**Robotic hummingbird for thin-air flight research**

**Who and why**
- A university flight laboratory studies how flapping flight changes in thin air. It needs a small two-winged robot that lifts itself, and that its own workshop can build and repair.
- Students also watch it beat on the bench in ordinary air.

**Performance**
- Wingspan 297 mm, tip to tip.
- Total lift 0.14 N in air of 0.36 kg/m³, enough to lift the robot.
- No tail: all steering comes from the two wings.
- For force measurements, one wing beats alone through any stroke up to 200°.

**Duty**
- Runs of at least 2.5 s, with no more than 4 minutes between them.
- 5,000 runs before a moving part wears out.
- The laboratory can change a wing or a worn moving part and keep the rest.

**Surroundings**
- Indoors, in ordinary room humidity, with some hours at a time in a dry low-pressure tank.
- Surfaces that people hold stay below 50 °C.

**Fits with**
- The laboratory's 22 V bench supply. Average draw during a run: 14 W.
- The tank's clear space: 350 mm across and 220 mm high.
- When held on the bench, the wings sweep at least 100 mm above the table.

**Volume and cost**
- 5 a year.
- Aim: €1,500 each for parts and workshop time, with all one-off costs carried by the first five.

---

## What thin air asks of the wings

The lift of 0.14 N carries 0.14 / 9.81 = 14.3 g, so every gram counts. The span leaves 129.45 mm from each stroke axis to the tip, with the axes 38.1 mm apart. A chord of 43.3 mm gives about 5,500 mm² a wing.

Two wings that beat 190° at 13.6 Hz move at about 7.5 m/s rms, 75 mm out. Then ½ × 0.36 × 7.5² × 0.011 = 0.111 N for a lift coefficient of 1, so the wings need about 1.3. That is high but plausible for flapping.

The tips would meet at a stroke of 196°. In flight the controller therefore stops at 190°, which leaves 13 mm between the tips. One wing alone may use 200° at 12.6 Hz, at nearly the same tip speed.

I estimate each wing's air drag in flight at 7.0 N·mm on average over the stroke and 10.5 N·mm at mid-stroke.

## Reversing a wing 27 times a second

| Option | Result |
|---|---|
| One motor, crank and rockers | A rocker swings less than 180°, its stroke is fixed, and both wings do the same. No steering. |
| A motor directly on each wing | A 3 g motor gives 0.49 A × 1.8 = 0.88 N·mm. Drag alone needs 7.0. |
| Geared motor, no spring | Turning the wing round takes 1.6 × 10⁻⁶ × 85.5² × 1.66 rad = 19.4 N·mm. The drive gives 7.9. |
| **Geared reversing motor with torsion spring, one per wing** | The spring turns the wing and the motor only replaces the drag loss. Each stroke is free to change. |

With 10:1 and 90 % efficiency, the drive gives 0.88 × 10 × 0.9 = 7.9 N·mm from end to end, against 7.0 of average drag. Inertia and spring carry the wing through the 10.5 N·mm peak.

The motor has a 12 V winding of 28 Ω. At 12 V, less 2.5 V of back EMF, it would draw only 0.34 A, and a run needs about 0.4 A rms. The 22 V supply drives 0.49 A even through a hot winding: 39 × 0.49 + 2.5 = 21.6 V. The driver chops the current there. In flight the rms torque is 0.39 × 1.8 = 0.70 N·mm, over twice the motor's rated 0.33, so a run ends after 3 s.

## A spring that fits round the shaft

Wing and drive have an inertia of about 1.6 kg·mm². Music wire of 0.65 mm in nine coils of 5.4 mm mean diameter gives 11.3 N·mm/rad, which rings at √(0.0113 / (1.6 × 10⁻⁶)) / (2π) = 13.4 Hz, close to the flight beat. Of the 19.4 N·mm that turn the wing round, the spring gives 11.3 × 1.66 = 18.8.

The motor is left with little but drag. Its torque follows the wing's speed up to the driver's limit, so 7.0 N·mm on average over the stroke is 0.9 × 7.0 = 6.3 N·mm rms. At 1.8 × 10 × 0.9 = 16.2 N·mm per ampere, that is 0.39 A.

The same coils in 0.6 mm wire give only 8.2 N·mm/rad and leave 19.4 − 13.6 = 5.8 N·mm more to the motor. It would then need 0.46 A, which is 15 W in the two windings alone. Fewer coils of that wire would be stiff enough, but at about 960 MPa in flight they would last some 3,000 runs.

At 100°, the furthest a lone wing goes, the spring holds 19.7 N·mm, and the wire's inner side sees about 800 MPa, reversed at every beat. Its life is therefore limited.

## Gears that swell

Seven teeth on seventy at module 0.3 put motor and wing shaft 11.55 mm apart and leave 9 mm between the motors. A 12-tooth pinion would need a 36 mm wheel.

The wheel also carries the spar socket, the spring's arbor and a lug for its upper leg. In nylon the pair weighs about 1 g. In aluminium it would gain about 1.4 g, more than the 1.2 g between 13.1 g and 14.3 g.

Nylon grows about 0.7 % in room air. On a pitch radius of 10.5 mm that is 0.074 mm, and it would use up the 0.05 mm of backlash. The teeth are therefore cut 0.075 mm further in, and the wheel rests three weeks in room air before fitting.

Tooth force is 7.9 / 10.5 = 0.75 N. At the root, 6 × 0.75 × 0.675 / (1.2 × 0.56²) = 8 MPa.

## Shafts, spars and film

Each shaft is 0.98 mm carbon rod, 50 mm long. Steel would add 0.24 g apiece. Two 1 × 3 × 1 bearings sit 29 mm apart. Lift at three quarters of the wing loads them with 0.07 × 97 / 29 = 0.23 N each.

The leading edge is carbon tube, 1.0 × 0.5 mm. Even the spring's full 19.7 N·mm gives 19.7 / 0.092 = 214 MPa in it.

The 12.5 µm film turns freely on the spar, and two root sleeves hold it on the shaft. Its root is cut 15° askew, so it bellies to whichever side the air pushes. No pitch actuator is needed.

## One frame for four bearings and two motors

The frame is a top plate and a deck, joined by a cradle and two legs. It is 42.7 mm wide and 31.8 mm high. A mould can't be paid for by five robots, and milling this open shape from solid takes many setups. Resin printing makes it in one piece. The spring holes and the seats, on whose centres the mesh depends, are then cut to size.

| Piece | Material | Process |
|---|---|---|
| Frame | resin | printed; seats milled, holes drilled |
| Pinions | 11SMnPb30 steel | turned, hobbed, blackened |
| Wheels | PA6 | milled, slit, hobbed |
| Springs | spring steel | coiled, stress-relieved |
| Collars, tip beads | PA6 | turned |
| Wing films | PET | laser-cut, sleeves folded |
| Shafts, spars, veins | carbon fibre | bought to length, shafts ground |
| Control board | FR4 | etched and reflowed, six layers |
| Motors, bearings, sockets, stand | – | bought |

## Wires that stay out of the wings

Each motor has an eight-way flat lead. It leaves through an open slot in the deck, lies close over the board and bows out only below the wings. A dot of flexible epoxy tacks it. The lead sockets are rated 0.5 A a contact, just above the chopped current.

The board hangs in two forks under the deck. A four-core tether leaves its lower tongue for power and commands, with a bead of epoxy as strain relief. A helping-hands soldering stand grips the board's lower corners and costs less than a purpose-made one.

## Building it without screws

1. Bond the lower bearings in the frame.
2. Glue veins to film. Fit spring, spar, film and bead to the wheel.
3. Bring this wing in from the side, with the spring's lower leg entering the frame's nub.
4. Push the shaft down from above with collar and upper bearing on it. Lift the wheel against the collar and glue it.
5. Bond the pinions on the motors, push these up from below until they stop on the posts, and bond them.
6. Bond the board, then plug in and tack the leads.

For repair, debonder frees a shaft at its wheel and upper seat, and it draws out upward. With the nub freed too, wheel, spring and wing come out sideways.

## Verdicts

- **Span 297 mm:** met, 2 × (19.05 + 129.45).
- **Lift 0.14 N:** to be tested. At the lift coefficient of 1.27 that I expect, flight at 190° and 13.6 Hz gives 1.27 × 0.111 = 0.141 N, against a weight of 0.129 N. That is hardly 1 % over the need. The driver has current left for a faster beat, and the 14 W leave about 1 W for it.
- **Steering without a tail:** each wing has its own drive; control is to be tested.
- **One wing through 200°:** the joint allows 200° and the wheel has teeth over 300°. At 12.6 Hz the spring asks (11.3 − 10.0) × 1.75 = 2.3 N·mm of the motor besides the drag, about 0.39 A rms in all. Reaching it under power is to be tested.
- **Bench display in ordinary air:** to be tested; I expect a stroke of 126°.
- **Runs and pauses:** to be tested, planned as 3 s with 3 min between.
- **5,000 runs:** to be tested. The estimate for the spring is 10,000 at 200° and 14,000 at 190°. Teeth, bearings and film sleeves have no estimate yet.
- **Changing a wing or worn part:** to be tested; debonding is slow work.
- **Built in the laboratory's workshop:** not shown. The laboratory must say whether it can hob at module 0.3 and coil springs, or has to order those parts.
- **Room humidity and dry tank:** the wheels are cut for room air. How far they shrink in some hours of dry air is still to be worked out.
- **Below 50 °C:** to be tested; the estimate is 45 °C.
- **22 V:** met, a warm winding takes the full current at 36 × 0.49 + 2.5 = 20.1 V. **14 W:** to be tested. Two warm windings take 2 × 0.39² × 36 = 11 W, and air drag and board nearly 2 W more, so about 1 W is spare.
- **Tank space:** met, 297 mm of 350 across and 186 mm of 220 high.
- **Wings above the table:** met, 137 mm at the lowest film edge against 100.
- **€1,500:** not costed. Parts, workshop hours and a fifth of the one-off costs must be added up before release. The printed frame, stock carbon and bought motors, bearings and stand serve it.

Three weak spots stay open. Nothing stops the stroke mechanically, so a control fault can make the wings collide; for flight the frame needs removable stops between 95° and 98°. A dried-out wheel meshes less deeply; if its teeth then overlap too little, they must be cut less far in, and thinner to keep the backlash in room air. The bearings are open, and need a cover if dust wears them early.

design.py (build123d, millimetres) builds the pieces and their assembly, and ends with product, the parts list, where each made piece names the folder of its shop programs. Its other words: bodies: what moves as one, the first standing still; joins: how the copies of a body hold; flexible: thin and springy; cables: drawn only; order: each copy with the way it comes from, and how far; show: about six seconds of the product at work; in_place: wound, tied or threaded where it sits; yearly: how many are made in a year; spec: the ratings, loads, sizes and flows of such a product; balances: it walks, flies, swims or balances. Part 1 of 2:

FILE: design.py
"""Robotic hummingbird with its large wings, held in a helping-hands stand.

Each wing has its own reversing motor, one 10:1 spur stage and a torsion spring that rings with it near 13.4 Hz,
so the stroke builds up over a few beats. The film pitches freely on its leading-edge spar. Left and right are the viewer's.
"""
from math import acos, cos, degrees, pi, radians, sin, tan

from build123d import *

# ---- Pose and axes. Depths (_AT) are measured down from the frame's top.
TOP = 186
SPAN, SHAFT_X = 297, 38.1 / 2
STROKE, BEAT_HZ = 200, 12.6             # each wing's full stroke, peak to peak, in the thinnest air
SEA_LEVEL_STROKE = 126
CLEAR_STROKE, CLEAR_BEAT_HZ = 190, 13.6     # leaves 13 mm between the tips
PITCH = 60                              # to each side of hanging plumb
LIFT = 0.14                             # N, both wings
SWEEP_LEFT, SWEEP_RIGHT = 0, 18         # forward from mid-stroke
SPAR_AT = 4.3
GLUE_PLAY = 0.05
SEAT_PLAY = 0.02                        # glue line where a seat also centres

# ---- Spur stage
MODULE, PRESSURE_ANGLE = 0.3, 20
PINION_TEETH, GEAR_TEETH = 7, 70
SHIFT = 0.5                             # added to the pinion, taken off the gear
BACKLASH = 0.025                        # off each wheel's teeth
GEAR_SWELL = 0.075                      # the nylon gear is cut dry, its teeth so much further in, and grows to size in room air
GEAR_SHIFT = -SHIFT - GEAR_SWELL / MODULE
RATIO = GEAR_TEETH / PINION_TEETH
MOTOR_X = SHAFT_X - MODULE * (PINION_TEETH + GEAR_TEETH) / 2
PINION_D, PINION_L, PINION_AT = 2.9, 2.5, 7.8
PINION_BORE, PILOT_D = 1.02, 0.9        # retaining compound holds 30 times the peak torque
LEAD_IN = 0.1

# ---- Motor: 6 mm slotless brushless type
MOTOR_D, MOTOR_L, MOTOR_AT = 6, 21, 8
MOTOR_CAP_L = 3.5
MOTOR_SHAFT_D, MOTOR_SHAFT_L = 1, 4.5
MAGNET_D, MAGNET_L, MAGNET_AT, AIR_GAP = 2.2, 13, 2.5, 0.1
MOTOR_OHMS, MOTOR_NM_PER_A = 28, 0.0018      # the 12 V winding
SUPPLY_VOLTS, SUPPLY_WATTS = 22, 14     # overdriven in short runs
SHUNT_OHMS = 0.32
MOTOR_AMPS = (3.3 - 0.32) / (19 * SHUNT_OHMS)    # the driver chops at (reference - offset) / (gain x shunt)
LEAD_W, LEAD_T, LEAD_AT = 3, 0.15, 27
LEAD_ROOT_Y, LEAD_TAB, LEAD_BEND_R = 2.2, 0.9, 1.2
PLUG_W, PLUG_L, PLUG_IN = 4.5, 4, 2.5   # 8 contacts at 0.5 pitch
PLUG_T = 0.3                            # with its stiffener, as the TE 1734839 socket takes it
# The leads lie close over the board's chips, out of the films' way, and bow out only below the wings. Each is tacked at its first point.
TACK_D, TACK_H, TACK_Y, TACK_AT = 2, 2.3, -3, 36.3
LEFT_LEAD_WAY = [(-9.3, TACK_Y, -TACK_AT), (-9.3, TACK_Y, -43.5), (-7.8, -3.4, -50.5), (-5.4, -5.2, -56), (-2, -7.2, -62), (4.5, -6.2, -66.8), (9.5, -3.6, -65.3), (11.7, -1.6, -59.5)]
RIGHT_LEAD_WAY = [(3.9, TACK_Y, -TACK_AT), (0.2, TACK_Y, -44), (-2.3, -4.8, -50.5), (-4.3, -7.8, -56), (-6.5, -9.5, -61), (-9.5, -7.5, -65.5), (-11.5, -3.5, -65.5), (-12, -1.5, -60)]

# ---- Shaft, bearings (681: 1 x 3 x 1), collar, tip bead
BEARING_BORE, BEARING_D, BEARING_W = 1, 3, 1
SHAFT_D, SHAFT_L = BEARING_BORE - SEAT_PLAY, 50
INNER_RING_D, OUTER_RING_BORE = 1.6, 2.4
RACE_D, RACE_W, RACE_PLAY = 1.4, 0.4, 0.06
SHAFT_POINT = 0.3                       # finds the bores and the film's sleeves
COLLAR_D, COLLAR_L = 2, 1.5             # spaces the gear from the upper inner ring
BEAD_D, BEAD_L = 2, 0.5

# ---- Frame
FRAME_H, FRAME_DEPTH, PLATE_T = 30, 8.2, 2
END_D = 4.6
EDGE_R = 0.4
CENTRE_WINDOW = (7, 5.8)
WAIST_W, WAIST_R, WAIST_WINDOW = 6.2, 1.5, (7, 4)    # cradle and deck, between the motors
SIDE_WINDOW = (11.6, 16.6, 4.4, 2.4)    # from x, to x, wide, narrow
SHOULDER_D = 2.5                        # bears on the outer ring only
MOTOR_SEAT_D, BEARING_SEAT_D = MOTOR_D + SEAT_PLAY, BEARING_D + SEAT_PLAY
MOTOR_STOP_D = 5                        # the posts stand in to this, and the motor's face stops on them
LEAD_SLOT_W = LEAD_W + 0.4
SEAT_CHAMFER = 0.2
POST_X, POST_W, POST_R = 7.3, 1.6, 1.4
CRADLE_AT, CRADLE_H = 9, 6.85
CRADLE_SLOT = (17.4, 3)
LEG_X, LEG_T, LEG_W = 11.1, 1.1, 4
BRACE_AT, BRACE_FOOT_X, BRACE_T, BRACE_W = 21, 16, 1, 2
NUB_D, NUB_FROM_X, NUB_TIP_X = 2.8, 9, 14.8
NUB_HEAD_D, NUB_HEAD_L = 3.2, 1.8
FORK_X, FORK_L, FORK_H, FORK_WALL = 13.3, 5, 1.8, 1
FORK_PLAY = 0.3                         # takes the print's and the laminate's scatter

# ---- Torsion spring: music wire, 11.3 N mm/rad, slack at mid-stroke
# Its stress reverses each beat: 510 MPa at sea level, 760 at the clear stroke (14,000 runs), 800 at the full one (10,000 runs).
WIRE_D, COILS, COIL_PITCH = 0.65, 9, 0.7
COIL_R = 2.7
SPRING_AT = 7.8                         # depth of the upper leg
UPPER_LEG, LOWER_LEG = 7.5, 8.6
SPRING_H = COILS * COIL_PITCH
LEG_HOLE_D, LEG_HOLE_L = WIRE_D + GLUE_PLAY, 4.5     # in the frame's nub
LEG_SLIT_W = WIRE_D - 0.02              # in the gear's lug, which pinches the wire

# ---- Reduction gear; its z = 0 is the spar's axis
GEAR_D = MODULE * (GEAR_TEETH + 2 + 2 * GEAR_SHIFT)
RIM_TOP, GEAR_FACE = -1.9, 1.2
GEAR_UNDER = RIM_TOP - GEAR_FACE
WINDOW_D, WINDOW_R, WINDOWS, WINDOW_STEP = 4.2, 6, 5, 60
NOTCH_ANGLE, NOTCH_R = 30, 1.2          # to each side of the spar
HUB_D, HUB_TOP = 3.6, 1.8
ARM_L, ARM_TIP_W, ARM_TIP_TOP, ARM_SLOPE_X = 7.5, 2.2, 1.2, 3
SOCKET_DEPTH = 5.5
ARBOR_D, ARBOR_H = 4.3, 7.25             # a tenth under the coil's inside, and through all its turns
WELL_D, WELL_L = 2.5, 4.5               # the shaft is glued from here, away from its bearings
GEAR_LEAD_IN = 0.3
LUG_X, LUG_L, LUG_W, LUG_H, LUG_R = 5.9, 3.2, 2.2, 3.2, 0.6

# ---- Wing. In the flat, u runs from the stroke axis to the tip and v from the leading edge down the chord.
SPAR_FROM, SPAR_TO = ARM_L - SOCKET_DEPTH, SPAN / 2 - SHAFT_X
WING_L, CHORD = SPAR_TO - BEAD_L - 0.05, 43.3      # the sleeve runs free behind the tip bead
FILM_T = 0.0125
CAMBER = 15                             # lean of the root edge in the flat
CUTOUT_U, CUTOUT_V = 8, 15
TIP_LEAN = 8
# A film trails its spar, hangs plumb at the turn, and has flipped toward the body by 80 degrees at most; flipped, it clears deck, board and leads to 107.
DECK_NOTCH = (21, 29, 6.5)              # from, to along the root, and its depth
DECK_NOTCH_R = 1.5                      # against tearing
SLEEVE_R, SLEEVE_TAPER, SLEEVE_KNEE_R, SLEEVE_LAP, LAP_GLUE = 0.8, 35, 0.5, 1.2, 0.02
FOLD_ANGLE, FOLD_R = 66, 7              # the belly is the flat film's slack, and falls to either side
SPAR_D, SPAR_BORE = 1, 0.5
SPAR_SEAT_D = SPAR_D + GLUE_PLAY
VEIN_D, VEIN_BED, VEIN_INSET = 0.3, 0.25, 1.5
VEIN_GLUE = 0.02
VEINS = {"Inner": ((CUTOUT_U, 0), (43, CHORD)), "Middle": ((CUTOUT_U, 0), (86.5, CHORD)), "Outer": ((97.5, 0), (WING_L - TIP_LEAN, CHORD))}
# Drawing the root upright pitches the outer panel and swings the root panel back.
ROOT_ANGLE = 90 + CAMBER - FOLD_ANGLE
REST_PITCH = degrees(acos(cos(radians(ROOT_ANGLE)) / sin(radians(FOLD_ANGLE))))
ROOT_SWING = degrees(acos(cos(radians(FOLD_ANGLE)) / sin(radians(ROOT_ANGLE))))

# ---- Control board; its origin is the middle of the top edge
BOARD_W, BOARD_H, BOARD_T, BOARD_R = 35, 21.5, 1.2, 1
TONGUE_W, TONGUE_H = 13.5, 2.5
TETHER_PINS, TETHER_PITCH, TETHER_X, TETHER_Y, TETHER_HOLE_D = 4, 1.27, -2.5, -22.6, 0.5
SOCKET_X, SOCKET_MOUTH_Y = 12, -22.3
SOCKET_W, SOCKET_L, SOCKET_H = 8.1, 4.4, 1.2    # 8-way flat-cable socket, 0.5 pitch
SLIDER_W, SLIDER_L, CONTACT_BITE = 9.4, 1.6, 0.02
CORE_D, TWIST_R, TWIST_LAY = 0.45, 0.4, 30
TETHER_WAY = [(-2.5, 5, 128), (1, 5, 119), (6.5, 5, 111), (8.5, 6, 100), (7.5, 6, 84), (9, 6, 70), (15.5, 6, 57), (23.5, 3, 46), (31, 0, 33), (38, -3, 18), (42, -10, 5), (43, -20, 2.2)]
TETHER_PLUG, TETHER_PLUG_PITCH, TETHER_PLUG_AT = (9.8, 6.9, 4.5), 2, (43, -30, 0)
RELIEF_W, RELIEF_H, RELIEF_T = 6, 2.2, 1.5
SHRINK_D, SHRINK_BORE, SHRINK_L, SHRINK_FROM = 1.7, 1.3, 9, 35     # sleeve on the tether, so far along it

# ---- Helping-hands stand
STAND_Y = -SOCKET_H / 2
FOOT_W, FOOT_FRONT, FOOT_BACK, FOOT_H, FOOT_GAP = 47, -6, 34, 8.5, 19
COLUMN_FOOT, COLUMN_HEAD, COLUMN_H = (19, 18, 16), (14, 11, 13), 57   # width, depth, y of the middle
BALL_D, NECK_D = 7, 3.5
LINK_PITCH, LINK_W, LINK_T, LINK_SEAT_D = 18, 9, 1.2, 3.5
LINK_GAP = (BALL_D ** 2 - LINK_SEAT_D ** 2) ** 0.5
FOOT_BALL_Z, BAR_Z = 47, 78
POST_D, POST_FROM, POST_TOP = 9, 5.5, 17.5
BAR_D, BAR_HALF = 4.6, 54.5
STAND_SCREW_D, WING_SCREW_L = 3, 12.5
WING_SPAN, WING_HEIGHT, WING_T = 21, 9.5, 1.8
KNOB_D, KNOB_H, KNOB_SHANK = 6.5, 2, 2.3
HOLDER_D, HOLDER_FROM, HOLDER_TO, HOLDER_SCREW_X = 7, 7, 18, 13
CLIP_ANGLE, CLIP_FROM, CLIP_REACH = 44, 10, 59
BARREL_D, BARREL_TO = 4.5, 25
CLIP_W, CLIP_TIP_W, CLIP_T, CLIP_PIVOT = 6, 3, 0.4, (41, 1)
CLIP_BITE = (BOARD_T + SOCKET_H) / 2 - 0.02     # the sprung jaws bite board and socket together
CLIP_TEETH, CLIP_TOOTH = 6, 2

LOW = (Align.CENTER, Align.CENTER, Align.MIN)
HIGH = (Align.CENTER, Align.CENTER, Align.MAX)


def polar(r, angle):
    return r * cos(radians(angle)), r * sin(radians(angle))


def both(x, y=0, z=0):
    return Locations((-x, y, z), (x, y, z))


# ---------------------------------------------------------------- frame
def waisted(depth):
    """Two rings of that diameter round the motors, blended into the waist between them."""
    with BuildSketch() as rings:
        with both(MOTOR_X):
            Circle(depth / 2)
        Rectangle(2 * MOTOR_X, WAIST_W)
        fillet(rings.vertices().filter_by_position(Axis.X, -MOTOR_X, MOTOR_X).filter_by(lambda v: abs(v.Y) > 1), WAIST_R)
    return rings.sketch


def plate_outline(waist):
    """Top plate and deck: full width round the motors, tapering to the bearing eyes."""
    wide, narrow = FRAME_DEPTH / 2, END_D / 2
    lean = degrees(acos((wide - narrow) / (SHAFT_X - MOTOR_X)))
    a, b = Vector(MOTOR_X, 0) + polar(wide, lean), Vector(SHAFT_X, 0) + polar(narrow, lean)
    with BuildSketch() as outline:
        with BuildLine():
            Line((0, wide), (MOTOR_X, wide))
            RadiusArc((MOTOR_X, wide), a, wide)
            Line(a, b)
            ThreePointArc(b, (SHAFT_X + narrow, 0), (b.X, -b.Y))
            Line((b.X, -b.Y), (a.X, -a.Y))
            RadiusArc((a.X, -a.Y), (MOTOR_X, -wide), wide)
            Line((MOTOR_X, -wide), (0, -wide))
            mirror(about=Plane.YZ)
        make_face()
        if waist:
            Rectangle(2 * MOTOR_X, 2 * FRAME_DEPTH, mode=Mode.SUBTRACT)
            add(waisted(FRAME_DEPTH))
    return outline.sketch


def make_frame():
    deck_at, cradle_under = FRAME_H - PLATE_T, CRADLE_AT + CRADLE_H
    leg_at = SPRING_AT + SPRING_H
    underside = Plane((0, 0, -FRAME_H), x_dir=(1, 0, 0), z_dir=(0, 0, -1))
    with BuildPart() as frame:
        # top plate and deck
        for depth, waist in ((0, False), (deck_at, True)):
            with BuildSketch(Plane.XY.offset(-depth)):
                add(plate_outline(waist))
            extrude(amount=-PLATE_T)
        fillet(frame.edges().filter_by(Plane.XY), EDGE_R)
        # motor cradle, and four posts that let the gears reach the pinions
        with BuildPart() as cradle:
            with BuildSketch(Plane.XY.offset(-PLATE_T + EDGE_R)):
                add(waisted(FRAME_DEPTH - 0.1))
            extrude(amount=PLATE_T - EDGE_R - cradle_under)
            with BuildSketch(Plane.XZ):
                bay = 2 * POST_X - POST_W
                with Locations(*[(x, -(PLATE_T + CRADLE_AT) / 2) for x in (-2 * POST_X, 0, 2 * POST_X)]):
                    RectangleRounded(bay, CRADLE_AT - PLATE_T, POST_R)
                with Locations((0, -CRADLE_AT - CRADLE_H / 2)):
                    SlotOverall(*CRADLE_SLOT)
            extrude(amount=FRAME_DEPTH, both=True, mode=Mode.SUBTRACT)
            with BuildSketch():
                with both(POST_X + POST_W / 2 + POST_R + bay / 2):
                    Rectangle(bay, FRAME_DEPTH)
            extrude(amount=-PLATE_T, mode=Mode.SUBTRACT)
        # legs and their braces
        with BuildSketch(Plane.XY.offset(-cradle_under + EDGE_R)):
            with both(LEG_X):
                RectangleRounded(LEG_T, LEG_W, EDGE_R)
        extrude(amount=cradle_under - deck_at - 2 * EDGE_R)
        for side in (-1, 1):
            head, foot = Vector(side * LEG_X, 0, -BRACE_AT), Vector(side * BRACE_FOOT_X, 0, -deck_at - EDGE_R)
            with BuildSketch(Plane(head, x_dir=(0, 1, 0), z_dir=foot - head)):
                RectangleRounded(BRACE_W, BRACE_T, EDGE_R)
            extrude(amount=(foot - head).length)
        # headed nubs that hold the springs' lower legs
        for side in (-1, 1):
            tip = Plane((side * NUB_TIP_X, COIL_R, -leg_at), z_dir=(side, 0, 0))
            with BuildPart(tip) as nub:
                Cylinder(NUB_HEAD_D / 2, NUB_HEAD_L, align=HIGH)
                fillet(nub.edges().filter_by(GeomType.CIRCLE), 1.5 * EDGE_R)
                with Locations((0, 0, -NUB_HEAD_L / 2)):
                    Cylinder(NUB_D / 2, NUB_TIP_X - NUB_HEAD_L / 2 - NUB_FROM_X, align=HIGH)
            with Locations(tip):
                CounterSinkHole(LEG_HOLE_D / 2, LEG_HOLE_D / 2 + SEAT_CHAMFER, LEG_HOLE_L, 90)
        # forks for the board's top edge
        with BuildSketch(Plane.XY.offset(-FRAME_H)):
            with both(FORK_X):
                RectangleRounded(FORK_L, BOARD_T + FORK_PLAY + 2 * FORK_WALL, 2 * EDGE_R)
                Rectangle(FORK_L, BOARD_T + FORK_PLAY, mode=Mode.SUBTRACT)
        extrude(amount=-FORK_H)
        # lightening windows
        with BuildSketch():
            RectangleRounded(*WAIST_WINDOW, 2 * EDGE_R)
        extrude(amount=-FRAME_H, mode=Mode.SUBTRACT)
        x0, x1, wide, narrow = SIDE_WINDOW
        with BuildSketch() as windows:
            Polygon((x0, -wide / 2), (x1, -narrow / 2), (x1, narrow / 2), (x0, wide / 2), align=None)
            fillet(windows.vertices(), 2 * EDGE_R)
            mirror(about=Plane.YZ)
            RectangleRounded(*CENTRE_WINDOW, 2 * EDGE_R)
        extrude(amount=-PLATE_T, mode=Mode.SUBTRACT)
        # the motors come up through the deck, each with its lead standing out through an open slot
        with Locations(underside), both(MOTOR_X):
            CounterSinkHole(MOTOR_SEAT_D / 2, MOTOR_SEAT_D / 2 + SEAT_CHAMFER, FRAME_H - MOTOR_AT, 90)
            Hole(MOTOR_STOP_D / 2)
        with both(MOTOR_X, -FRAME_DEPTH / 2, -FRAME_H):
            Box(LEAD_SLOT_W, FRAME_DEPTH, PLATE_T, align=LOW, mode=Mode.SUBTRACT)
        # bearing seats, cut from outside to a square shoulder
        for face in (Plane.XY, underside):
            with Locations(face), both(SHAFT_X):
                CounterSinkHole(BEARING_SEAT_D / 2, BEARING_SEAT_D / 2 + SEAT_CHAMFER, BEARING_W, 90)
                Cylinder(SHOULDER_D / 2, PLATE_T, align=HIGH, mode=Mode.SUBTRACT)
    return frame.part


# ---------------------------------------------------------------- drive
def toothed(teeth, shift, tip_d):
    """Involute outline with a tooth on +X."""
    pitch_r, alpha = MODULE * teeth / 2, radians(PRESSURE_ANGLE)
    base_r, root_r, tip_r = pitch_r * cos(alpha), pitch_r - MODULE * (1.25 - shift), tip_d / 2
    thickness = MODULE * (pi / 2 + 2 * shift * tan(alpha)) - BACKLASH

    def half(r):
        at = acos(min(base_r / r, 1))
        return degrees(thickness / 2 / pitch_r + tan(alpha) - alpha - tan(at) + at)

    start_r, step = max(base_r, root_r), 360 / teeth
    radii = (start_r, (2 * start_r + tip_r) / 3, tip_r)
    with BuildSketch() as wheel:
        with BuildLine():
            for k in range(teeth):
                a = k * step
                for way in (-1, 1):
                    ThreePointArc(*[polar(r, a + way * half(r)) for r in radii])
                    if root_r < start_r:
                        Line(polar(root_r, a + way * half(root_r)), polar(start_r, a + way * half(start_r)))
                CenterArc((0, 0), tip_r, a - half(tip_r), 2 * half(tip_r))
                CenterArc((0, 0), root_r, a + half(root_r), step - 2 * half(root_r))
        make_face()
    return wheel.sketch


def make_pinion():
    with BuildPart() as pinion:
        extrude(toothed(PINION_TEETH, SHIFT, PINION_D), PINION_L)
        Cylinder(PINION_BORE / 2, PINION_L, align=LOW, mode=Mode.SUBTRACT)
        chamfer(pinion.faces().sort_by(Axis.Z)[0].inner_wires()[0].edges(), LEAD_IN)
    return pinion.part


def arm_outline():
    """Hub and spar socket, seen from above."""
    with BuildSketch() as arm:
        Circle(HUB_D / 2)
        Polygon((0, -HUB_D / 2), (ARM_L, -ARM_TIP_W / 2), (ARM_L, ARM_TIP_W / 2), (0, HUB_D / 2), align=None)
    return arm.sketch


def make_right_gear():
    with BuildPart() as gear:
        with BuildSketch(Plane.XY.offset(GEAR_UNDER)):
            add(toothed(GEAR_TEETH, GEAR_SHIFT, GEAR_D))
        extrude(amount=GEAR_FACE)
        # lightening holes, and the notch that the film hangs through
        with BuildSketch() as cut:
            floor = ARM_L * tan(radians(NOTCH_ANGLE))
            Polygon((ARM_L, -floor), polar(GEAR_D, -NOTCH_ANGLE), polar(GEAR_D, NOTCH_ANGLE), (ARM_L, floor), align=None)
            fillet(cut.vertices().group_by(Axis.X)[0], NOTCH_R)
            with PolarLocations(WINDOW_R, WINDOWS, WINDOW_STEP, WINDOWS * WINDOW_STEP):
                Circle(WINDOW_D / 2)
        extrude(amount=GEAR_UNDER, mode=Mode.SUBTRACT)
        # hub and spar socket
        with BuildSketch(Plane.XY.offset(RIM_TOP)):
            add(arm_outline())
        extrude(amount=HUB_TOP - RIM_TOP)
        with BuildSketch(Plane.XZ):
            Polygon((ARM_SLOPE_X, HUB_TOP), (ARM_L, ARM_TIP_TOP), (ARM_L, HUB_TOP), align=None)
        extrude(amount=HUB_D, both=True, mode=Mode.SUBTRACT)
        # arbor for the spring
        with Locations((0, 0, GEAR_UNDER)):
            Cylinder(ARBOR_D / 2, ARBOR_H, align=HIGH)
        chamfer(gear.edges().sort_by(Axis.Z)[0], GEAR_LEAD_IN)
        # lug, slit from below: the upper leg slides in as the coil goes on the arbor
        with BuildSketch(Plane.XY.offset(GEAR_UNDER)):
            with Locations((LUG_X, COIL_R)):
                RectangleRounded(LUG_L, LUG_W, LUG_R)
        extrude(amount=-LUG_H)
        with Locations((LUG_X, COIL_R, SPAR_AT - SPRING_AT + WIRE_D / 2)):
            Box(LUG_L, LEG_SLIT_W, LUG_H, align=HIGH, mode=Mode.SUBTRACT)
        with BuildSketch(Plane.YZ.offset(LUG_X)):
            with Locations((COIL_R, GEAR_UNDER - LUG_H)):
                RegularPolygon(LEG_SLIT_W / 2 + SEAT_CHAMFER, 4)
        extrude(amount=LUG_L / 2, both=True, mode=Mode.SUBTRACT)
        # shaft bore, glue well with the drill's point, spar socket
        with Locations((0, 0, HUB_TOP)):
            CounterSinkHole(BEARING_BORE / 2, BEARING_BORE / 2 + GEAR_LEAD_IN, HUB_TOP - GEAR_UNDER + ARBOR_H, 90)
        with Locations((0, 0, GEAR_UNDER - ARBOR_H + WELL_L)):
            Cylinder(WELL_D / 2, WELL_L, align=HIGH, mode=Mode.SUBTRACT)
            Cone(WELL_D / 2, 0, 0.3 * WELL_D, align=LOW, mode=Mode.SUBTRACT)
        with Locations(Plane.YZ.offset(ARM_L)):
            CounterSinkHole(SPAR_SEAT_D / 2, SPAR_SEAT_D / 2 + LEAD_IN, SOCKET_DEPTH, 90)
    return gear.part


def make_left_gear():
    with BuildPart() as gear:
        add(mirror(make_right_gear(), Plane.XZ, mode=Mode.PRIVATE))
    return gear.part


def spring_path(sweep):
    """Lower leg, coils, upper leg. The upper leg lies at z = 0 and turns with the wing."""
    turn = 360 * COILS + sweep
    with BuildLine() as path:
        Line((-LOWER_LEG, COIL_R, -SPRING_H), (0, COIL_R, -SPRING_H))
        steps = 12 * COILS
        coil = Spline(*[(*polar(COIL_R, 90 - turn * k / steps), SPRING_H * (k / steps - 1)) for k in range(steps + 1)], tangents=[(1, 0, 0), polar(1, -sweep)], tangent_scalars=(1, 1))
        Line(coil @ 1, coil @ 1 + polar(UPPER_LEG, -sweep))
    return path.wire()


def wound(path):
    with BuildPart() as spring:
        with BuildSketch(Plane(path @ 0, z_dir=path % 0)):
            Circle(WIRE_D / 2)
        sweep(path=path, is_frenet=True)
    return spring.part


def make_right_spring():
    return wound(spring_path(SWEEP_RIGHT))


def make_left_spring():
    return wound(mirror(spring_path(SWEEP_LEFT), Plane.XZ))


def ring(outer, bore, length):
    with BuildPart() as part:
        Cylinder(outer / 2, length, align=LOW)
        if bore:
            Hole(bore / 2)
    return part.part


def make_shaft():
    with BuildPart() as shaft:
        Cylinder(SHAFT_D / 2, SHAFT_L, align=LOW)
        chamfer(shaft.edges().sort_by(Axis.Z)[0], SHAFT_POINT)
        chamfer(shaft.edges().sort_by(Axis.Z)[-1], LEAD_IN)
    return shaft.part


def make_collar():
    with BuildPart() as collar:
        add(ring(COLLAR_D, BEARING_BORE, COLLAR_L))
        chamfer(collar.faces().sort_by(Axis.Z)[0].inner_wires()[0].edges(), LEAD_IN)
    return collar.part


def make_tip_bead():
    return ring(BEAD_D, SPAR_SEAT_D, BEAD_L)


def make_bearing_inner_ring():
    with BuildPart() as inner:
        add(ring(INNER_RING_D, BEARING_BORE, BEARING_W))
        with Locations((0, 0, (BEARING_W - RACE_W - RACE_PLAY) / 2)):     # raceway
            add(ring(BEARING_D, RACE_D, RACE_W + RACE_PLAY), mode=Mode.SUBTRACT)
    return inner.part


def make_bearing_outer_ring():
    with BuildPart() as outer:
        add(ring(BEARING_D, OUTER_RING_BORE, BEARING_W))
        with Locations((0, 0, (BEARING_W - RACE_W) / 2)):     # balls and cage
            add(ring(OUTER_RING_BORE, RACE_D + RACE_PLAY, RACE_W))
    return outer.part


def make_motor_stator():
    """z = 0 is the front face."""
    with BuildPart() as case:
        Cylinder(MOTOR_D / 2, MOTOR_L - MOTOR_CAP_L, align=HIGH)
        chamfer(case.edges().sort_by(Axis.Z)[-1], 0.2)
        Hole(MOTOR_SHAFT_D / 2 + 0.03)
        with Locations((0, 0, AIR_GAP - MAGNET_AT)):
            Cylinder(MAGNET_D / 2 + AIR_GAP, MAGNET_L + 2 * AIR_GAP, align=HIGH, mode=Mode.SUBTRACT)
    return case.part


def make_motor_rotor():
    with BuildPart() as rotor:
        with Locations((0, 0, MOTOR_SHAFT_L)):
            Cylinder(MOTOR_SHAFT_D / 2, MOTOR_SHAFT_L + MOTOR_L - MOTOR_CAP_L - AIR_GAP, align=HIGH)
        chamfer(rotor.edges().sort_by(Axis.Z)[-1], LEAD_IN)
        with Locations((0, 0, -MAGNET_AT)):
            Cylinder(MAGNET_D / 2, MAGNET_L, align=HIGH)
    return rotor.part


def make_motor_cap():
    """Holds the three Hall sensors and the root of the flat lead."""
    with BuildPart() as cap:
        with Locations((0, 0, -MOTOR_L)):
            Cylinder(MOTOR_D / 2, MOTOR_CAP_L, align=LOW)
        chamfer(cap.edges().sort_by(Axis.Z)[0], 0.2)
        with Locations((0, -LEAD_ROOT_Y - LEAD_TAB / 2, MOTOR_AT - LEAD_AT)):
            Box(LEAD_W, LEAD_TAB, LEAD_T, mode=Mode.SUBTRACT)
    return cap.part


def flat_lead(side, way):
    """From the motor on that side, down through the deck's slot and across the board, to the socket on the other side."""
    root = Vector(side * MOTOR_X, -LEAD_ROOT_Y, -LEAD_AT)
    start = root - (0, LEAD_TAB + LEAD_BEND_R, LEAD_BEND_R)
    end = Vector(-side * SOCKET_X, -(BOARD_T + SOCKET_H) / 2, SOCKET_MOUTH_Y - FRAME_H + PLUG_IN - PLUG_L)
    tack, *loop = map(Vector, way)
    flat = (loop[0] - tack).normalized()
    path, stations = Wire([Edge.make_spline([start, tack], [Vector(0, 0, -1), flat], scale=False),
                           Edge.make_spline([tack, *loop, end], [flat, Vector(0, 0, 1)], scale=False)]), 36
    with BuildPart() as lead:
        for k in range(stations + 1):
            along = path % (k / stations)
            across = Vector(1, 0, 0) - along * along.X
            with BuildSketch(Plane(path @ (k / stations), x_dir=across, z_dir=along)):
                Rectangle(LEAD_W + (PLUG_W - LEAD_W) * max(0, 1 - (stations - k) / 4), LEAD_T)
        loft()
        # its root leaves the cap and turns down
        with BuildLine() as bend:
            tab = Line(root, root - (0, LEAD_TAB, 0))
            TangentArc(tab @ 1, start, tangent=tab % 1)
        with BuildSketch(Plane(root, x_dir=(1, 0, 0), z_dir=(0, -1, 0))):
            Rectangle(LEAD_W, LEAD_T)
        sweep(path=bend.wire())
        with Locations(end):
            Box(PLUG_W, PLUG_T, PLUG_L, align=LOW)
    return lead.part


def make_left_motor_lead():
    return flat_lead(-1, LEFT_LEAD_WAY)


def make_right_motor_lead():
    return flat_lead(1, RIGHT_LEAD_WAY)


def make_lead_tack():
    """A dot of soft adhesive between the board and the back of a lead."""
    return ring(TACK_D, 0, TACK_H)


# ---------------------------------------------------------------- wing
# The film's back face: the outer panel touches the spar's sleeve, the root panel the shaft's.
OUTER_N = Vector(0, *polar(1, REST_PITCH))
ROOT_N = Vector(*polar(1, 90 + ROOT_SWING))
OUTER = Plane(OUTER_N * -SLEEVE_R, x_dir=(1, 0, 0), z_dir=-OUTER_N)
MIDDLE_N = (OUTER_N + ROOT_N).normalized()
FOLD_TURN = OUTER_N.get_angle(ROOT_N)
FOLD_WAY = ROOT_N.cross(OUTER_N).normalized()
FOLD_CENTRE = MIDDLE_N * -((SLEEVE_R + FILM_T + FOLD_R) / cos(radians(FOLD_TURN / 2)))
FOLD_WIDTH = radians(FOLD_TURN) * (FOLD_R + FILM_T / 2)
FOLD_SETBACK = (SLEEVE_R + FILM_T + FOLD_R) * tan(radians(FOLD_TURN / 2))
FLAT_ALONG, FLAT_ACROSS = Vector(*polar(1, FOLD_ANGLE)), Vector(*polar(1, 90 + FOLD_ANGLE))
ROOT_FLAT = FLAT_ACROSS * (FOLD_WIDTH - 2 * FOLD_SETBACK)
SLEEVE_SLOPE = (SLEEVE_R * (1 + cos(radians(SLEEVE_TAPER))) - LAP_GLUE - (SLEEVE_KNEE_R + FILM_T) * (1 - cos(radians(SLEEVE_TAPER)))) / sin(radians(SLEEVE_TAPER))
SLEEVE_W = (SLEEVE_R + SLEEVE_KNEE_R + FILM_T) * sin(radians(SLEEVE_TAPER)) + SLEEVE_SLOPE * cos(radians(SLEEVE_TAPER)) + SLEEVE_LAP


def make_spar():
    return ring(SPAR_D, SPAR_BORE, SPAR_TO - SPAR_FROM)


def from_root(out, down):
    """The flat's (u, v) of a point so far out from the root sleeve and down the shaft."""
    return ROOT_FLAT + Vector(*polar(out, CAMBER)) + Vector(*polar(down, 90 + CAMBER))


def on_film(flat):
    """Where a point of the flat lies on the mounted film."""
    along, across = flat.dot(FLAT_ALONG), flat.dot(FLAT_ACROSS) + FOLD_SETBACK
    curved = min(max(across, 0), FOLD_WIDTH)
    normal = OUTER_N.rotate(Axis((0, 0, 0), FOLD_WAY), -FOLD_TURN * curved / FOLD_WIDTH)
    return FOLD_CENTRE + FOLD_WAY * along + normal * (FOLD_R + FILM_T) + normal.cross(FOLD_WAY) * (across - curved)


def root_tabs():
    """The two stretches of the root that carry a sleeve, as depths down the shaft."""
    top, bottom = [(v - from_root(out, 0).Y) / cos(radians(CAMBER)) for v, out in ((CUTOUT_V, 0), (CHORD, SLEEVE_W))]
    return (top, DECK_NOTCH[0]), (DECK_NOTCH[1], bottom)


def film_panels():
    """The flat without its sleeves, as outer panel, belly and root panel."""
    (top, notch_top), (notch_bottom, bottom) = root_tabs()
    at_depth = lambda v, across: Vector((across - FOLD_SETBACK - v * FLAT_ACROSS.Y) / FLAT_ACROSS.X, v)
    cutout = Vector(CUTOUT_U, (-FOLD_SETBACK - CUTOUT_U * FLAT_ACROSS.X) / FLAT_ACROSS.Y)
    outer = [cutout, Vector(CUTOUT_U, 0), Vector(WING_L, 0), Vector(WING_L, SLEEVE_W), Vector(WING_L - TIP_LEAN, CHORD), at_depth(CHORD, 0)]
    root = [at_depth(CHORD, FOLD_WIDTH), from_root(SLEEVE_W, bottom), from_root(0, bottom),
            from_root(0, notch_bottom), from_root(DECK_NOTCH[2], notch_bottom), from_root(DECK_NOTCH[2], notch_top), from_root(0, notch_top),
            from_root(0, top), at_depth(CUTOUT_V, FOLD_WIDTH)]
    return outer, [outer[-1], root[0], root[-1], Vector(CUTOUT_U, CUTOUT_V), cutout], root


def sleeve_section():
    """The film turns round a rod at the origin and is glued down on its own back."""
    with BuildSketch() as section:
        with BuildLine():
            eye = JernArc((0, SLEEVE_R), (-1, 0), SLEEVE_R, 180 + SLEEVE_TAPER)
            slope = PolarLine(eye @ 1, SLEEVE_SLOPE, SLEEVE_TAPER)
            knee = JernArc(slope @ 1, slope % 1, SLEEVE_KNEE_R + FILM_T, -SLEEVE_TAPER)
            PolarLine(knee @ 1, SLEEVE_LAP, 0)
            offset(amount=FILM_T, side=Side.RIGHT)
        make_face()
    return section.sketch


def make_right_wing_film():
    outer, belly, root = ([on_film(p) for p in panel] for panel in film_panels())
    with BuildPart() as film:
        extrude(Face(Wire.make_polygon(outer)), FILM_T, dir=-OUTER_N)
        panel = Face(Wire.make_polygon(root))
        notch = [panel.vertices().sort_by_distance(corner)[0] for corner in root[4:6]]
        extrude(panel.fillet_2d(DECK_NOTCH_R, notch), FILM_T, dir=-ROOT_N)
        # the belly: a stretch of cylinder, trimmed to the trailing edge and the cut-out
        with BuildPart():
            with BuildSketch(Plane(FOLD_CENTRE, x_dir=MIDDLE_N, z_dir=FOLD_WAY)):
                with BuildLine():
                    CenterArc((0, 0), FOLD_R, -FOLD_TURN / 2, FOLD_TURN)
                    offset(amount=FILM_T, side=Side.RIGHT)
                make_face()
            extrude(amount=2 * CHORD)
            view = Plane(FOLD_CENTRE, x_dir=FOLD_WAY, z_dir=MIDDLE_N)
            a, b, c, corner, e = (Vector(*tuple(view.to_local_coords(p))[:2]) for p in belly)
            out = (b - a).Y / abs((b - a).Y) * Vector(0, 1)
            with BuildSketch(view):
                Polygon(a - out, a, b, b + out, c + out, c, corner, e, e - out, align=None)
            extrude(amount=2 * FOLD_R, both=True, mode=Mode.INTERSECT)
        # sleeves for the spar and the shaft
        with BuildSketch(Plane((CUTOUT_U, 0, 0), x_dir=-OUTER.y_dir, z_dir=(-1, 0, 0))):
            add(sleeve_section())
        extrude(amount=CUTOUT_U - WING_L)
        for top, bottom in root_tabs():
            with BuildSketch(Plane((0, 0, -top), x_dir=polar(1, ROOT_SWING), z_dir=(0, 0, -1))):
                add(sleeve_section())
            extrude(amount=bottom - top)
    return film.part


def make_left_wing_film():
    with BuildPart() as film:
        add(mirror(make_right_wing_film(), Plane.XZ, mode=Mode.PRIVATE))
    return film.part


def vein_ends(name):
    """On the film's front, stopping a little short of its edges."""
    a, b = [OUTER.from_local_coords((u, -v, FILM_T + VEIN_GLUE + VEIN_D / 2)) for u, v in VEINS[name]]
    way = (b - a).normalized()
    return a + way * VEIN_INSET, b - way * VEIN_D


def vein(name):
    """A round rod in its bed of glue, which faces -X."""
    a, b = vein_ends(name)
    with BuildPart() as rod:
        with BuildSketch():
            Circle(VEIN_D / 2)
            Rectangle(VEIN_D / 2, VEIN_BED, align=(Align.MAX, Align.CENTER))
        extrude(amount=(b - a).length)
    return rod.part


def make_inner_vein():
    return vein("Inner")


def make_middle_vein():
    return vein("Middle")


def make_outer_vein():
    return vein("Outer")


# ---------------------------------------------------------------- electrics
def board_outline():
    with BuildSketch() as outline:
        Rectangle(BOARD_W, BOARD_H, align=(Align.CENTER, Align.MAX))
        Rectangle(TONGUE_W, BOARD_H + TONGUE_H, align=(Align.CENTER, Align.MAX))
        fillet(outline.vertices(), BOARD_R)
    return outline.sketch


def tether_holes():
    return [(TETHER_X + TETHER_PITCH * (k - (TETHER_PINS - 1) / 2), TETHER_Y) for k in range(TETHER_PINS)]


def make_control_board():
    with BuildPart() as board:
        extrude(board_outline(), BOARD_T)
        with Locations(*tether_holes()):
            Hole(TETHER_HOLE_D / 2)
    return board.part


def make_lead_socket():
    """Its mouth is at y = 0 and opens toward -y; the slider locks the lead."""
    with BuildPart() as socket:
        Box(SOCKET_W, SOCKET_L, SOCKET_H, align=(Align.CENTER, Align.MIN, Align.MIN))
        Box(SLIDER_W, SLIDER_L, SOCKET_H, align=(Align.CENTER, Align.MIN, Align.MIN))
        with Locations((0, PLUG_IN / 2, SOCKET_H / 2)):
            Box(PLUG_W, PLUG_IN, PLUG_T - CONTACT_BITE, mode=Mode.SUBTRACT)
    return socket.part


def make_tether_plug():
    with BuildPart() as plug:
        Box(*TETHER_PLUG, align=LOW)
        with Locations((0, 0, TETHER_PLUG[2])):
            Box(1, TETHER_PLUG[1], 0.6, align=LOW)     # key
    return plug.part


def make_tether_relief():
    """A bead of soft adhesive that takes the cores' bending off their solder joints."""
    with BuildPart() as relief:
        with BuildSketch():
            SlotOverall(RELIEF_W, RELIEF_H)
        extrude(amount=RELIEF_T)
        fillet(relief.edges().group_by(Axis.Z)[-1], RELIEF_T / 3)
        with GridLocations(TETHER_PITCH, 0, TETHER_PINS, 1):
            Hole(CORE_D / 2)
    return relief.part


def tether_path():
    return Edge.make_spline([Vector(p) for p in TETHER_WAY])


def make_tether_sleeve():
    """Heat-shrink that keeps the twisted cores together."""
    return ring(SHRINK_D, SHRINK_BORE, SHRINK_L)


def tether_core(k):
    """One of the four twisted cores, from its hole in the board to the plug."""
    x, y = tether_holes()[k]
    hole = Vector(x, BOARD_T / 2, TOP - FRAME_H + y)
    pin = Vector(TETHER_PLUG_AT) + ((x - TETHER_X) * TETHER_PLUG_PITCH / TETHER_PITCH, TETHER_PLUG[1] / 2, TETHER_PLUG[2] / 2)
    path = tether_path()
    points, stations = [["body", tuple(hole + (0, out, 0)), (0, 1, 0)] for out in (0, RELIEF_T)], round(4 * path.length / TWIST_LAY)
    for i in range(stations + 1):
        across = Plane(path @ (i / stations), z_dir=path % (i / stations), x_dir=(path % (i / stations)).cross(Vector(0, 1, 0.3)))
        points.append(["body", tuple(across.from_local_coords(polar(TWIST_R, 90 * (i + k)))), tuple(across.z_dir)])
    return points + [["body", tuple(pin), (0, -1, 0)]]


# ---------------------------------------------------------------- stand, bought as one unit
def ball_end(length):
    """A ball at the origin with its neck along +Z."""
    with BuildPart() as ball:
        Sphere(BALL_D / 2)
        Cylinder(NECK_D / 2, length, align=LOW)
    return ball.part


def make_stand_foot():
    with BuildPart() as foot:
        with BuildSketch() as plan:
            with Locations((0, FOOT_FRONT)):
                Rectangle(FOOT_W, FOOT_BACK - FOOT_FRONT, align=(Align.CENTER, Align.MIN))
                Rectangle(FOOT_GAP, COLUMN_FOOT[2] - COLUMN_FOOT[1] / 2 - FOOT_FRONT, align=(Align.CENTER, Align.MIN), mode=Mode.SUBTRACT)
            fillet(plan.vertices(), 1.5)
        extrude(amount=FOOT_H)
        fillet(foot.edges().group_by(Axis.Z)[-1], 1)
        with BuildPart() as column:
            for z, (width, depth, y) in ((FOOT_H - 2, COLUMN_FOOT), (COLUMN_H, COLUMN_HEAD)):
                with BuildSketch(Plane.XY.offset(z)):
                    with Locations((0, y)):
                        RectangleRounded(width, depth, 2)
            loft()
            fillet(column.edges().group_by(Axis.Z)[-1], 1.5)
        with Locations(Plane((0, COLUMN_HEAD[2], FOOT_BALL_Z), z_dir=(0, 1, 0))):
            Cylinder(NECK_D / 2, COLUMN_HEAD[1], align=HIGH, mode=Mode.SUBTRACT)
    return foot.part


def make_stand_stud():
    return ball_end(COLUMN_HEAD[2] - STAND_Y)


def make_stand_link_plate():
    with BuildPart() as plate:
        with BuildSketch():
            SlotCenterToCenter(LINK_PITCH, LINK_W)
            with both(LINK_PITCH / 2):
                Circle(LINK_SEAT_D / 2, mode=Mode.SUBTRACT)
            Circle(STAND_SCREW_D / 2, mode=Mode.SUBTRACT)
        extrude(amount=LINK_T)
    return plate.part


def make_stand_wing_screw():
    with BuildPart() as screw:
        Cylinder(STAND_SCREW_D / 2, WING_SCREW_L, align=HIGH)
        Cone(3.5, 2.5, 4.5, align=LOW)
        with BuildSketch(Plane.XZ) as wings:
            Polygon((2, 1), (WING_SPAN / 2 + 1, WING_HEIGHT - 4), (WING_SPAN / 2 - 3, WING_HEIGHT + 1), (2, 4), align=None)
            fillet(wings.vertices().sort_by(Axis.X)[-2:], 2.5)
            mirror(about=Plane.YZ)
        extrude(amount=WING_T / 2, both=True)
    return screw.part


def make_stand_post():
    bar = BAR_Z - FOOT_BALL_Z - LINK_PITCH
    with BuildPart() as post:
        with Locations((0, 0, POST_FROM)):
            Cylinder(POST_D / 2, POST_TOP - POST_FROM, align=LOW)
        chamfer(post.edges().sort_by(Axis.Z)[0], 2)
        chamfer(post.edges().sort_by(Axis.Z)[-1], 0.4)
        add(ball_end(POST_FROM))
        with Locations(Plane((0, 0, bar), z_dir=(1, 0, 0))):
            Hole(BAR_D / 2)
        with Locations(Plane((0, 0, bar), z_dir=(0, 1, 0))):
            Cylinder(STAND_SCREW_D / 2, POST_D, align=LOW, mode=Mode.SUBTRACT)
    return post.part


def make_stand_thumb_screw():
    """z = 0 is its tip."""
    with BuildPart() as screw:
        with Locations((0, 0, KNOB_SHANK)):
            Cylinder(KNOB_D / 2, KNOB_H, align=LOW)
        chamfer(screw.edges().filter_by(GeomType.CIRCLE), 0.4)
        with PolarLocations(KNOB_D / 2, 18):
            Cylinder(0.25, KNOB_SHANK + KNOB_H, align=LOW, mode=Mode.SUBTRACT)
        Cylinder(STAND_SCREW_D / 2, KNOB_SHANK, align=LOW)
    return screw.part


def make_stand_bar():
    with BuildPart() as bar:
        Cylinder(BAR_D / 2, 2 * BAR_HALF - LINK_W - 2, rotation=(0, 90, 0))
        for side in (-1, 1):
            with Locations(Plane((side * BAR_HALF, 0, 0), z_dir=(-side, 0, 0))):
                add(ball_end(LINK_W))
    return bar.part


def make_stand_clip_holder():
    """The ball is at the origin; holder and clip run along +X."""
    with BuildPart() as holder:
        with Locations(Plane.YZ.offset(HOLDER_FROM)):
            Cylinder(HOLDER_D / 2, HOLDER_TO - HOLDER_FROM, align=LOW)
        chamfer(holder.edges().filter_by(GeomType.CIRCLE), 0.6)
        with Locations(Plane.YZ):
            add(ball_end(HOLDER_FROM))
        with Locations(Plane.YZ.offset(HOLDER_TO)):
            Cylinder(BARREL_D / 2, HOLDER_TO - CLIP_FROM, align=HIGH, mode=Mode.SUBTRACT)
        with Locations((HOLDER_SCREW_X, 0, 0)):
            Cylinder(STAND_SCREW_D / 2, HOLDER_D, align=LOW, mode=Mode.SUBTRACT)
    return holder.part


def clip_jaw(way, back, ear, width):
    """A toothed channel on that side of the bite. back: its spine from the tip rearward; ear: its open edge from there forward."""
    teeth = [(CLIP_REACH - CLIP_TOOTH * k / 2, way * (CLIP_BITE + 0.8 * (1 - k % 2))) for k in range(2 * CLIP_TEETH, -1, -1)]
    rear, waist = back[-1][0], CLIP_PIVOT[0] + 3
    with BuildPart() as jaw:
        for wall, mode in ((0, Mode.ADD), (CLIP_T, Mode.SUBTRACT)):
            with BuildPart(mode=mode):
                with BuildSketch():
                    spine = [(x, y - way * wall) for x, y in back]
                    Polygon(*(spine + ([(rear, -way * 9), (CLIP_REACH, -way * 9)] if wall else ear + teeth)), align=None)
                extrude(amount=width, both=True)
                with BuildSketch(Plane.XZ):
                    edge = [(rear, width / 2 - wall), (waist, width / 2 - wall), (CLIP_REACH - wall, CLIP_TIP_W / 2 - wall)]
                    Polygon(*edge, *[(x, -z) for x, z in reversed(edge)], align=None)
                extrude(amount=CLIP_W * 2, both=True, mode=Mode.INTERSECT)
    return jaw.part


def make_stand_clip():
    """Crocodile clip: barrel and fixed jaw, pivot, and the sprung jaw with its thumb pad."""
    x, y = CLIP_PIVOT
    pad = (x - 10, 6.5)
    with BuildPart() as clip:
        add(clip_jaw(-1, [(CLIP_REACH, -2.8), (x + 2, -3.2), (BARREL_TO + 3, -3.2), (BARREL_TO - 1, -2.3)], [(BARREL_TO - 1, 0), (x - 3, 0), (x - 1.5, y + 1.5), (x + 1.5, y + 1.5)], CLIP_W))
        with Locations(Plane.XZ * Pos(BARREL_TO + 5, 0), Plane.XZ * Pos(BARREL_TO + 9.5, 0)):
            Hole(1.2)
        with Locations(Plane.YZ.offset(CLIP_FROM)):
            Cylinder(BARREL_D / 2, BARREL_TO - CLIP_FROM, align=LOW)
            Cylinder(BARREL_D / 2 - CLIP_T, BARREL_TO - CLIP_FROM, align=LOW, mode=Mode.SUBTRACT)
        with Locations((x, y)):
            Cylinder(0.7, CLIP_W + 4 * CLIP_T)
        add(clip_jaw(1, [(CLIP_REACH, 2.8), (x + 2, 4), pad], [(pad[0], pad[1] - 1.2), (x - 3, 2.5), (x - 1.5, y - 1.5), (x + 1.5, y - 1.5)], CLIP_W + 2.5 * CLIP_T))
        with Locations(Plane((pad[0], pad[1] - CLIP_T, 0), z_dir=(0, 1, 0))):
            Cylinder(CLIP_W / 2 + 0.6, 2 * CLIP_T, align=LOW)
            with Locations((0, 0, CLIP_T)):
                Cylinder(CLIP_W / 3, CLIP_T, align=LOW, mode=Mode.SUBTRACT)
    return clip.part


# ---------------------------------------------------------------- places
BODY = Location((0, 0, TOP))
BOARD = BODY * Location((0, BOARD_T / 2, -FRAME_H), (90, 0, 0))
SIDES = (-1, 1)
SIDE_NAME = {-1: "left", 1: "right"}
SWEEP = {-1: SWEEP_LEFT, 1: SWEEP_RIGHT}


def on_shaft(side, depth, turns=True):
    """On that side's stroke axis, with +X along the wing (or straight outward)."""
    return BODY * Location((side * SHAFT_X, 0, -depth), (0, 0, 90 - 90 * side - side * SWEEP[side] * turns))


def on_motor(side, depth, angle=0):
    return BODY * Location((side * MOTOR_X, 0, -depth), (0, 0, angle))


def rotor_angle(side):
    """A gap of the pinion faces the gear at mid-stroke."""
    return 90 + 90 * side + side * SWEEP[side] * RATIO


def on_spar(side, u):
    return on_shaft(side, SPAR_AT) * Location((u, 0, 0), (0, 90, 0))

def on_wing(side, name):
    a, b, front = [Vector(p.X, side * p.Y, p.Z) for p in (*vein_ends(name), OUTER.z_dir)]
    return on_shaft(side, SPAR_AT) * Plane(a, x_dir=front, z_dir=b - a).location


def on_clip(side):
    """The right clip is the left one turned round, its lever toward the viewer."""
    return Location((side * BAR_HALF, STAND_Y, BAR_Z + LINK_PITCH), (0, 0, 90 + 90 * side)) * Rotation(0, -CLIP_ANGLE, 0)


def on_tether():
    a, b = (tether_path().position_at(s, PositionMode.LENGTH) for s in (SHRINK_FROM, SHRINK_FROM + SHRINK_L))
    return Plane(a, z_dir=b - a).location


def at(place, x=0, y=0, z=0):
    return list((place * Location((x, y, z))).position)


# Each of the stand's three links: +Z toward its wing screw's head, +X along its plates.
LINKS = [Plane((0, STAND_Y, FOOT_BALL_Z + LINK_PITCH / 2), x_dir=(0, 0, 1), z_dir=(1, 0, 0)).location,
         *[Plane((side * BAR_HALF, STAND_Y, BAR_Z + LINK_PITCH / 2), x_dir=(0, 0, 1), z_dir=(0, -side, 0)).location for side in SIDES]]
WING_SCREW_TURNS = (95, 10, 15)
BEARINGS_AT = (BEARING_W, FRAME_H)

if __name__ == "__main__":
    stator, cap, rotor, pinion = make_motor_stator(), make_motor_cap(), make_motor_rotor(), make_pinion()
    shaft, collar, spar, bead = make_shaft(), make_collar(), make_spar(), make_tip_bead()
    inner_ring, outer_ring, socket, tack = make_bearing_inner_ring(), make_bearing_outer_ring(), make_lead_socket(), make_lead_tack()
    inner_vein, middle_vein, outer_vein = make_inner_vein(), make_middle_vein(), make_outer_vein()
    link_plate, wing_screw, thumb_screw = make_stand_link_plate(), make_stand_wing_screw(), make_stand_thumb_screw()
    holder, clip = make_stand_clip_holder(), make_stand_clip()
    assembly = Compound(children=[
        BODY * make_frame(),  # Frame-1
        *[on_motor(s, MOTOR_AT) * stator for s in SIDES],  # Motor stator
        *[on_motor(s, MOTOR_AT) * cap for s in SIDES],  # Motor cap
        *[on_motor(s, MOTOR_AT, rotor_angle(s)) * rotor for s in SIDES],  # Motor rotor
        BODY * make_left_motor_lead(),  # Left motor lead-1
        BODY * make_right_motor_lead(),  # Right motor lead-1
        *[on_motor(s, PINION_AT, rotor_angle(s)) * pinion for s in SIDES],  # Pinion
        on_shaft(-1, SPAR_AT) * make_left_gear(),  # Left gear-1
        on_shaft(1, SPAR_AT) * make_right_gear(),  # Right gear-1
        on_shaft(-1, SPRING_AT, False) * make_left_spring(),  # Left spring-1
        on_shaft(1, SPRING_AT, False) * make_right_spring(),  # Right spring-1
        *[on_shaft(s, SHAFT_L) * shaft for s in SIDES],  # Shaft
        *[on_shaft(s, depth) * inner_ring for depth in BEARINGS_AT for s in SIDES],  # Bearing inner ring
        *[on_shaft(s, depth) * outer_ring for depth in BEARINGS_AT for s in SIDES],  # Bearing outer ring
        *[on_shaft(s, BEARING_W + COLLAR_L) * collar for s in SIDES],  # Collar
        *[on_spar(s, SPAR_FROM) * spar for s in SIDES],  # Spar
        *[on_spar(s, SPAR_TO - BEAD_L) * bead for s in SIDES],  # Tip bead
        on_shaft(-1, SPAR_AT) * make_left_wing_film(),  # Left wing film-1
        on_shaft(1, SPAR_AT) * make_right_wing_film(),  # Right wing film-1
        *[on_wing(s, "Inner") * inner_vein for s in SIDES],  # Inner vein
        *[on_wing(s, "Middle") * middle_vein for s in SIDES],  # Middle vein
        *[on_wing(s, "Outer") * outer_vein for s in SIDES],  # Outer vein
        BOARD * make_control_board(),  # Control board-1
        *[BOARD * Location((s * SOCKET_X, SOCKET_MOUTH_Y, BOARD_T)) * socket for s in SIDES],  # Lead socket
        *[BOARD * Location((way[0][0], FRAME_H - TACK_AT, BOARD_T)) * tack for way in (LEFT_LEAD_WAY, RIGHT_LEAD_WAY)],  # Lead tack
        BOARD * Location((TETHER_X, TETHER_Y, 0), (180, 0, 0)) * make_tether_relief(),  # Tether relief-1
        on_tether() * make_tether_sleeve(),  # Tether sleeve-1
        Location(TETHER_PLUG_AT) * make_tether_plug(),  # Tether plug-1
        Location() * make_stand_foot(),  # Stand foot-1
        Location((0, STAND_Y, FOOT_BALL_Z), (-90, 0, 0)) * make_stand_stud(),  # Stand stud-1
        *[link * Location((0, 0, z)) * link_plate for link in LINKS for z in (LINK_GAP / 2, -LINK_GAP / 2 - LINK_T)],  # Stand link plate
        *[link * Location((0, 0, LINK_GAP / 2 + LINK_T), (0, 0, turn)) * wing_screw for link, turn in zip(LINKS, WING_SCREW_TURNS)],  # Stand wing screw
        Location((0, STAND_Y, FOOT_BALL_Z + LINK_PITCH)) * make_stand_post(),  # Stand post-1
        Location((0, STAND_Y, BAR_Z)) * make_stand_bar(),  # Stand bar-1
        *[on_clip(s) * holder for s in SIDES],  # Stand clip holder
        *[on_clip(s) * Location((HOLDER_SCREW_X, 0, BARREL_D / 2)) * thumb_screw for s in SIDES],  # Stand thumb screw
        Location((0, STAND_Y + BAR_D / 2, BAR_Z), (-90, 0, 0)) * thumb_screw,  # Stand thumb screw-3
        *[on_clip(s) * clip for s in SIDES],  # Stand clip
    ])

MOTOR = "brushless motor 6 x 21 mm, slotless, 12 V 2 W, three Hall sensors, 8-way flat lead"
BEARING = "ball bearing 681, 1 x 3 x 1, open"
STAND = "helping-hands soldering stand with two crocodile clips"
STAND_COPIES = {"foot": 1, "stud": 1, "link plate": 6, "wing screw": 3, "post": 1, "bar": 1, "clip holder": 2, "thumb screw": 3, "clip": 2}
ROBOT_GRAMS, STAND_GRAMS = 13.1, 240   # the stand's mass is an estimate
MOTOR_RATED, MESH_EFFICIENCY = 0.00033, 0.9     # N m
# Torque: a wing's drag in flight is 10.5 N mm at mid-stroke and 7.0 on average over the stroke; wing and spring (1.6 kg mm2 with the air, 11.3 N mm/rad) even it out.
#   The driver's 0.49 A gives 7.9 N mm from end to end, and 22 V still drives that current through a winding at 125 C (39 ohm, 2.5 V of back EMF).
# Lift in the thinnest air, for 0.129 N of weight: 0.141 N at the clear stroke and 13.6 Hz (0.39 A rms, as for one wing at the full stroke and 12.6 Hz),
#   cold or hot, with current to spare for 0.15 N.
# Heat: that is twice the rated torque, so a run lasts 3 s, which takes the winding to 95 C. With 3 min between runs, case and frame stay under 45 C.
TORQUE_PER_A = MOTOR_NM_PER_A * RATIO * MESH_EFFICIENCY
PEAK_TORQUE = round(MOTOR_AMPS * TORQUE_PER_A, 4)
STALL_TORQUE = round(SUPPLY_VOLTS / MOTOR_OHMS * TORQUE_PER_A, 4)     # if the chopper failed
UP, DOWN, FRONT = [0, 0, 1], [0, 0, -1], [0, -1, 0]


def carbon(what, area, length):
    return {"bought": f"pultruded carbon {what}, cut to {length:.1f} mm", "material": "carbon fibre", "finish": "black plastic", "grams": round(area * length * 0.00155, 4)}
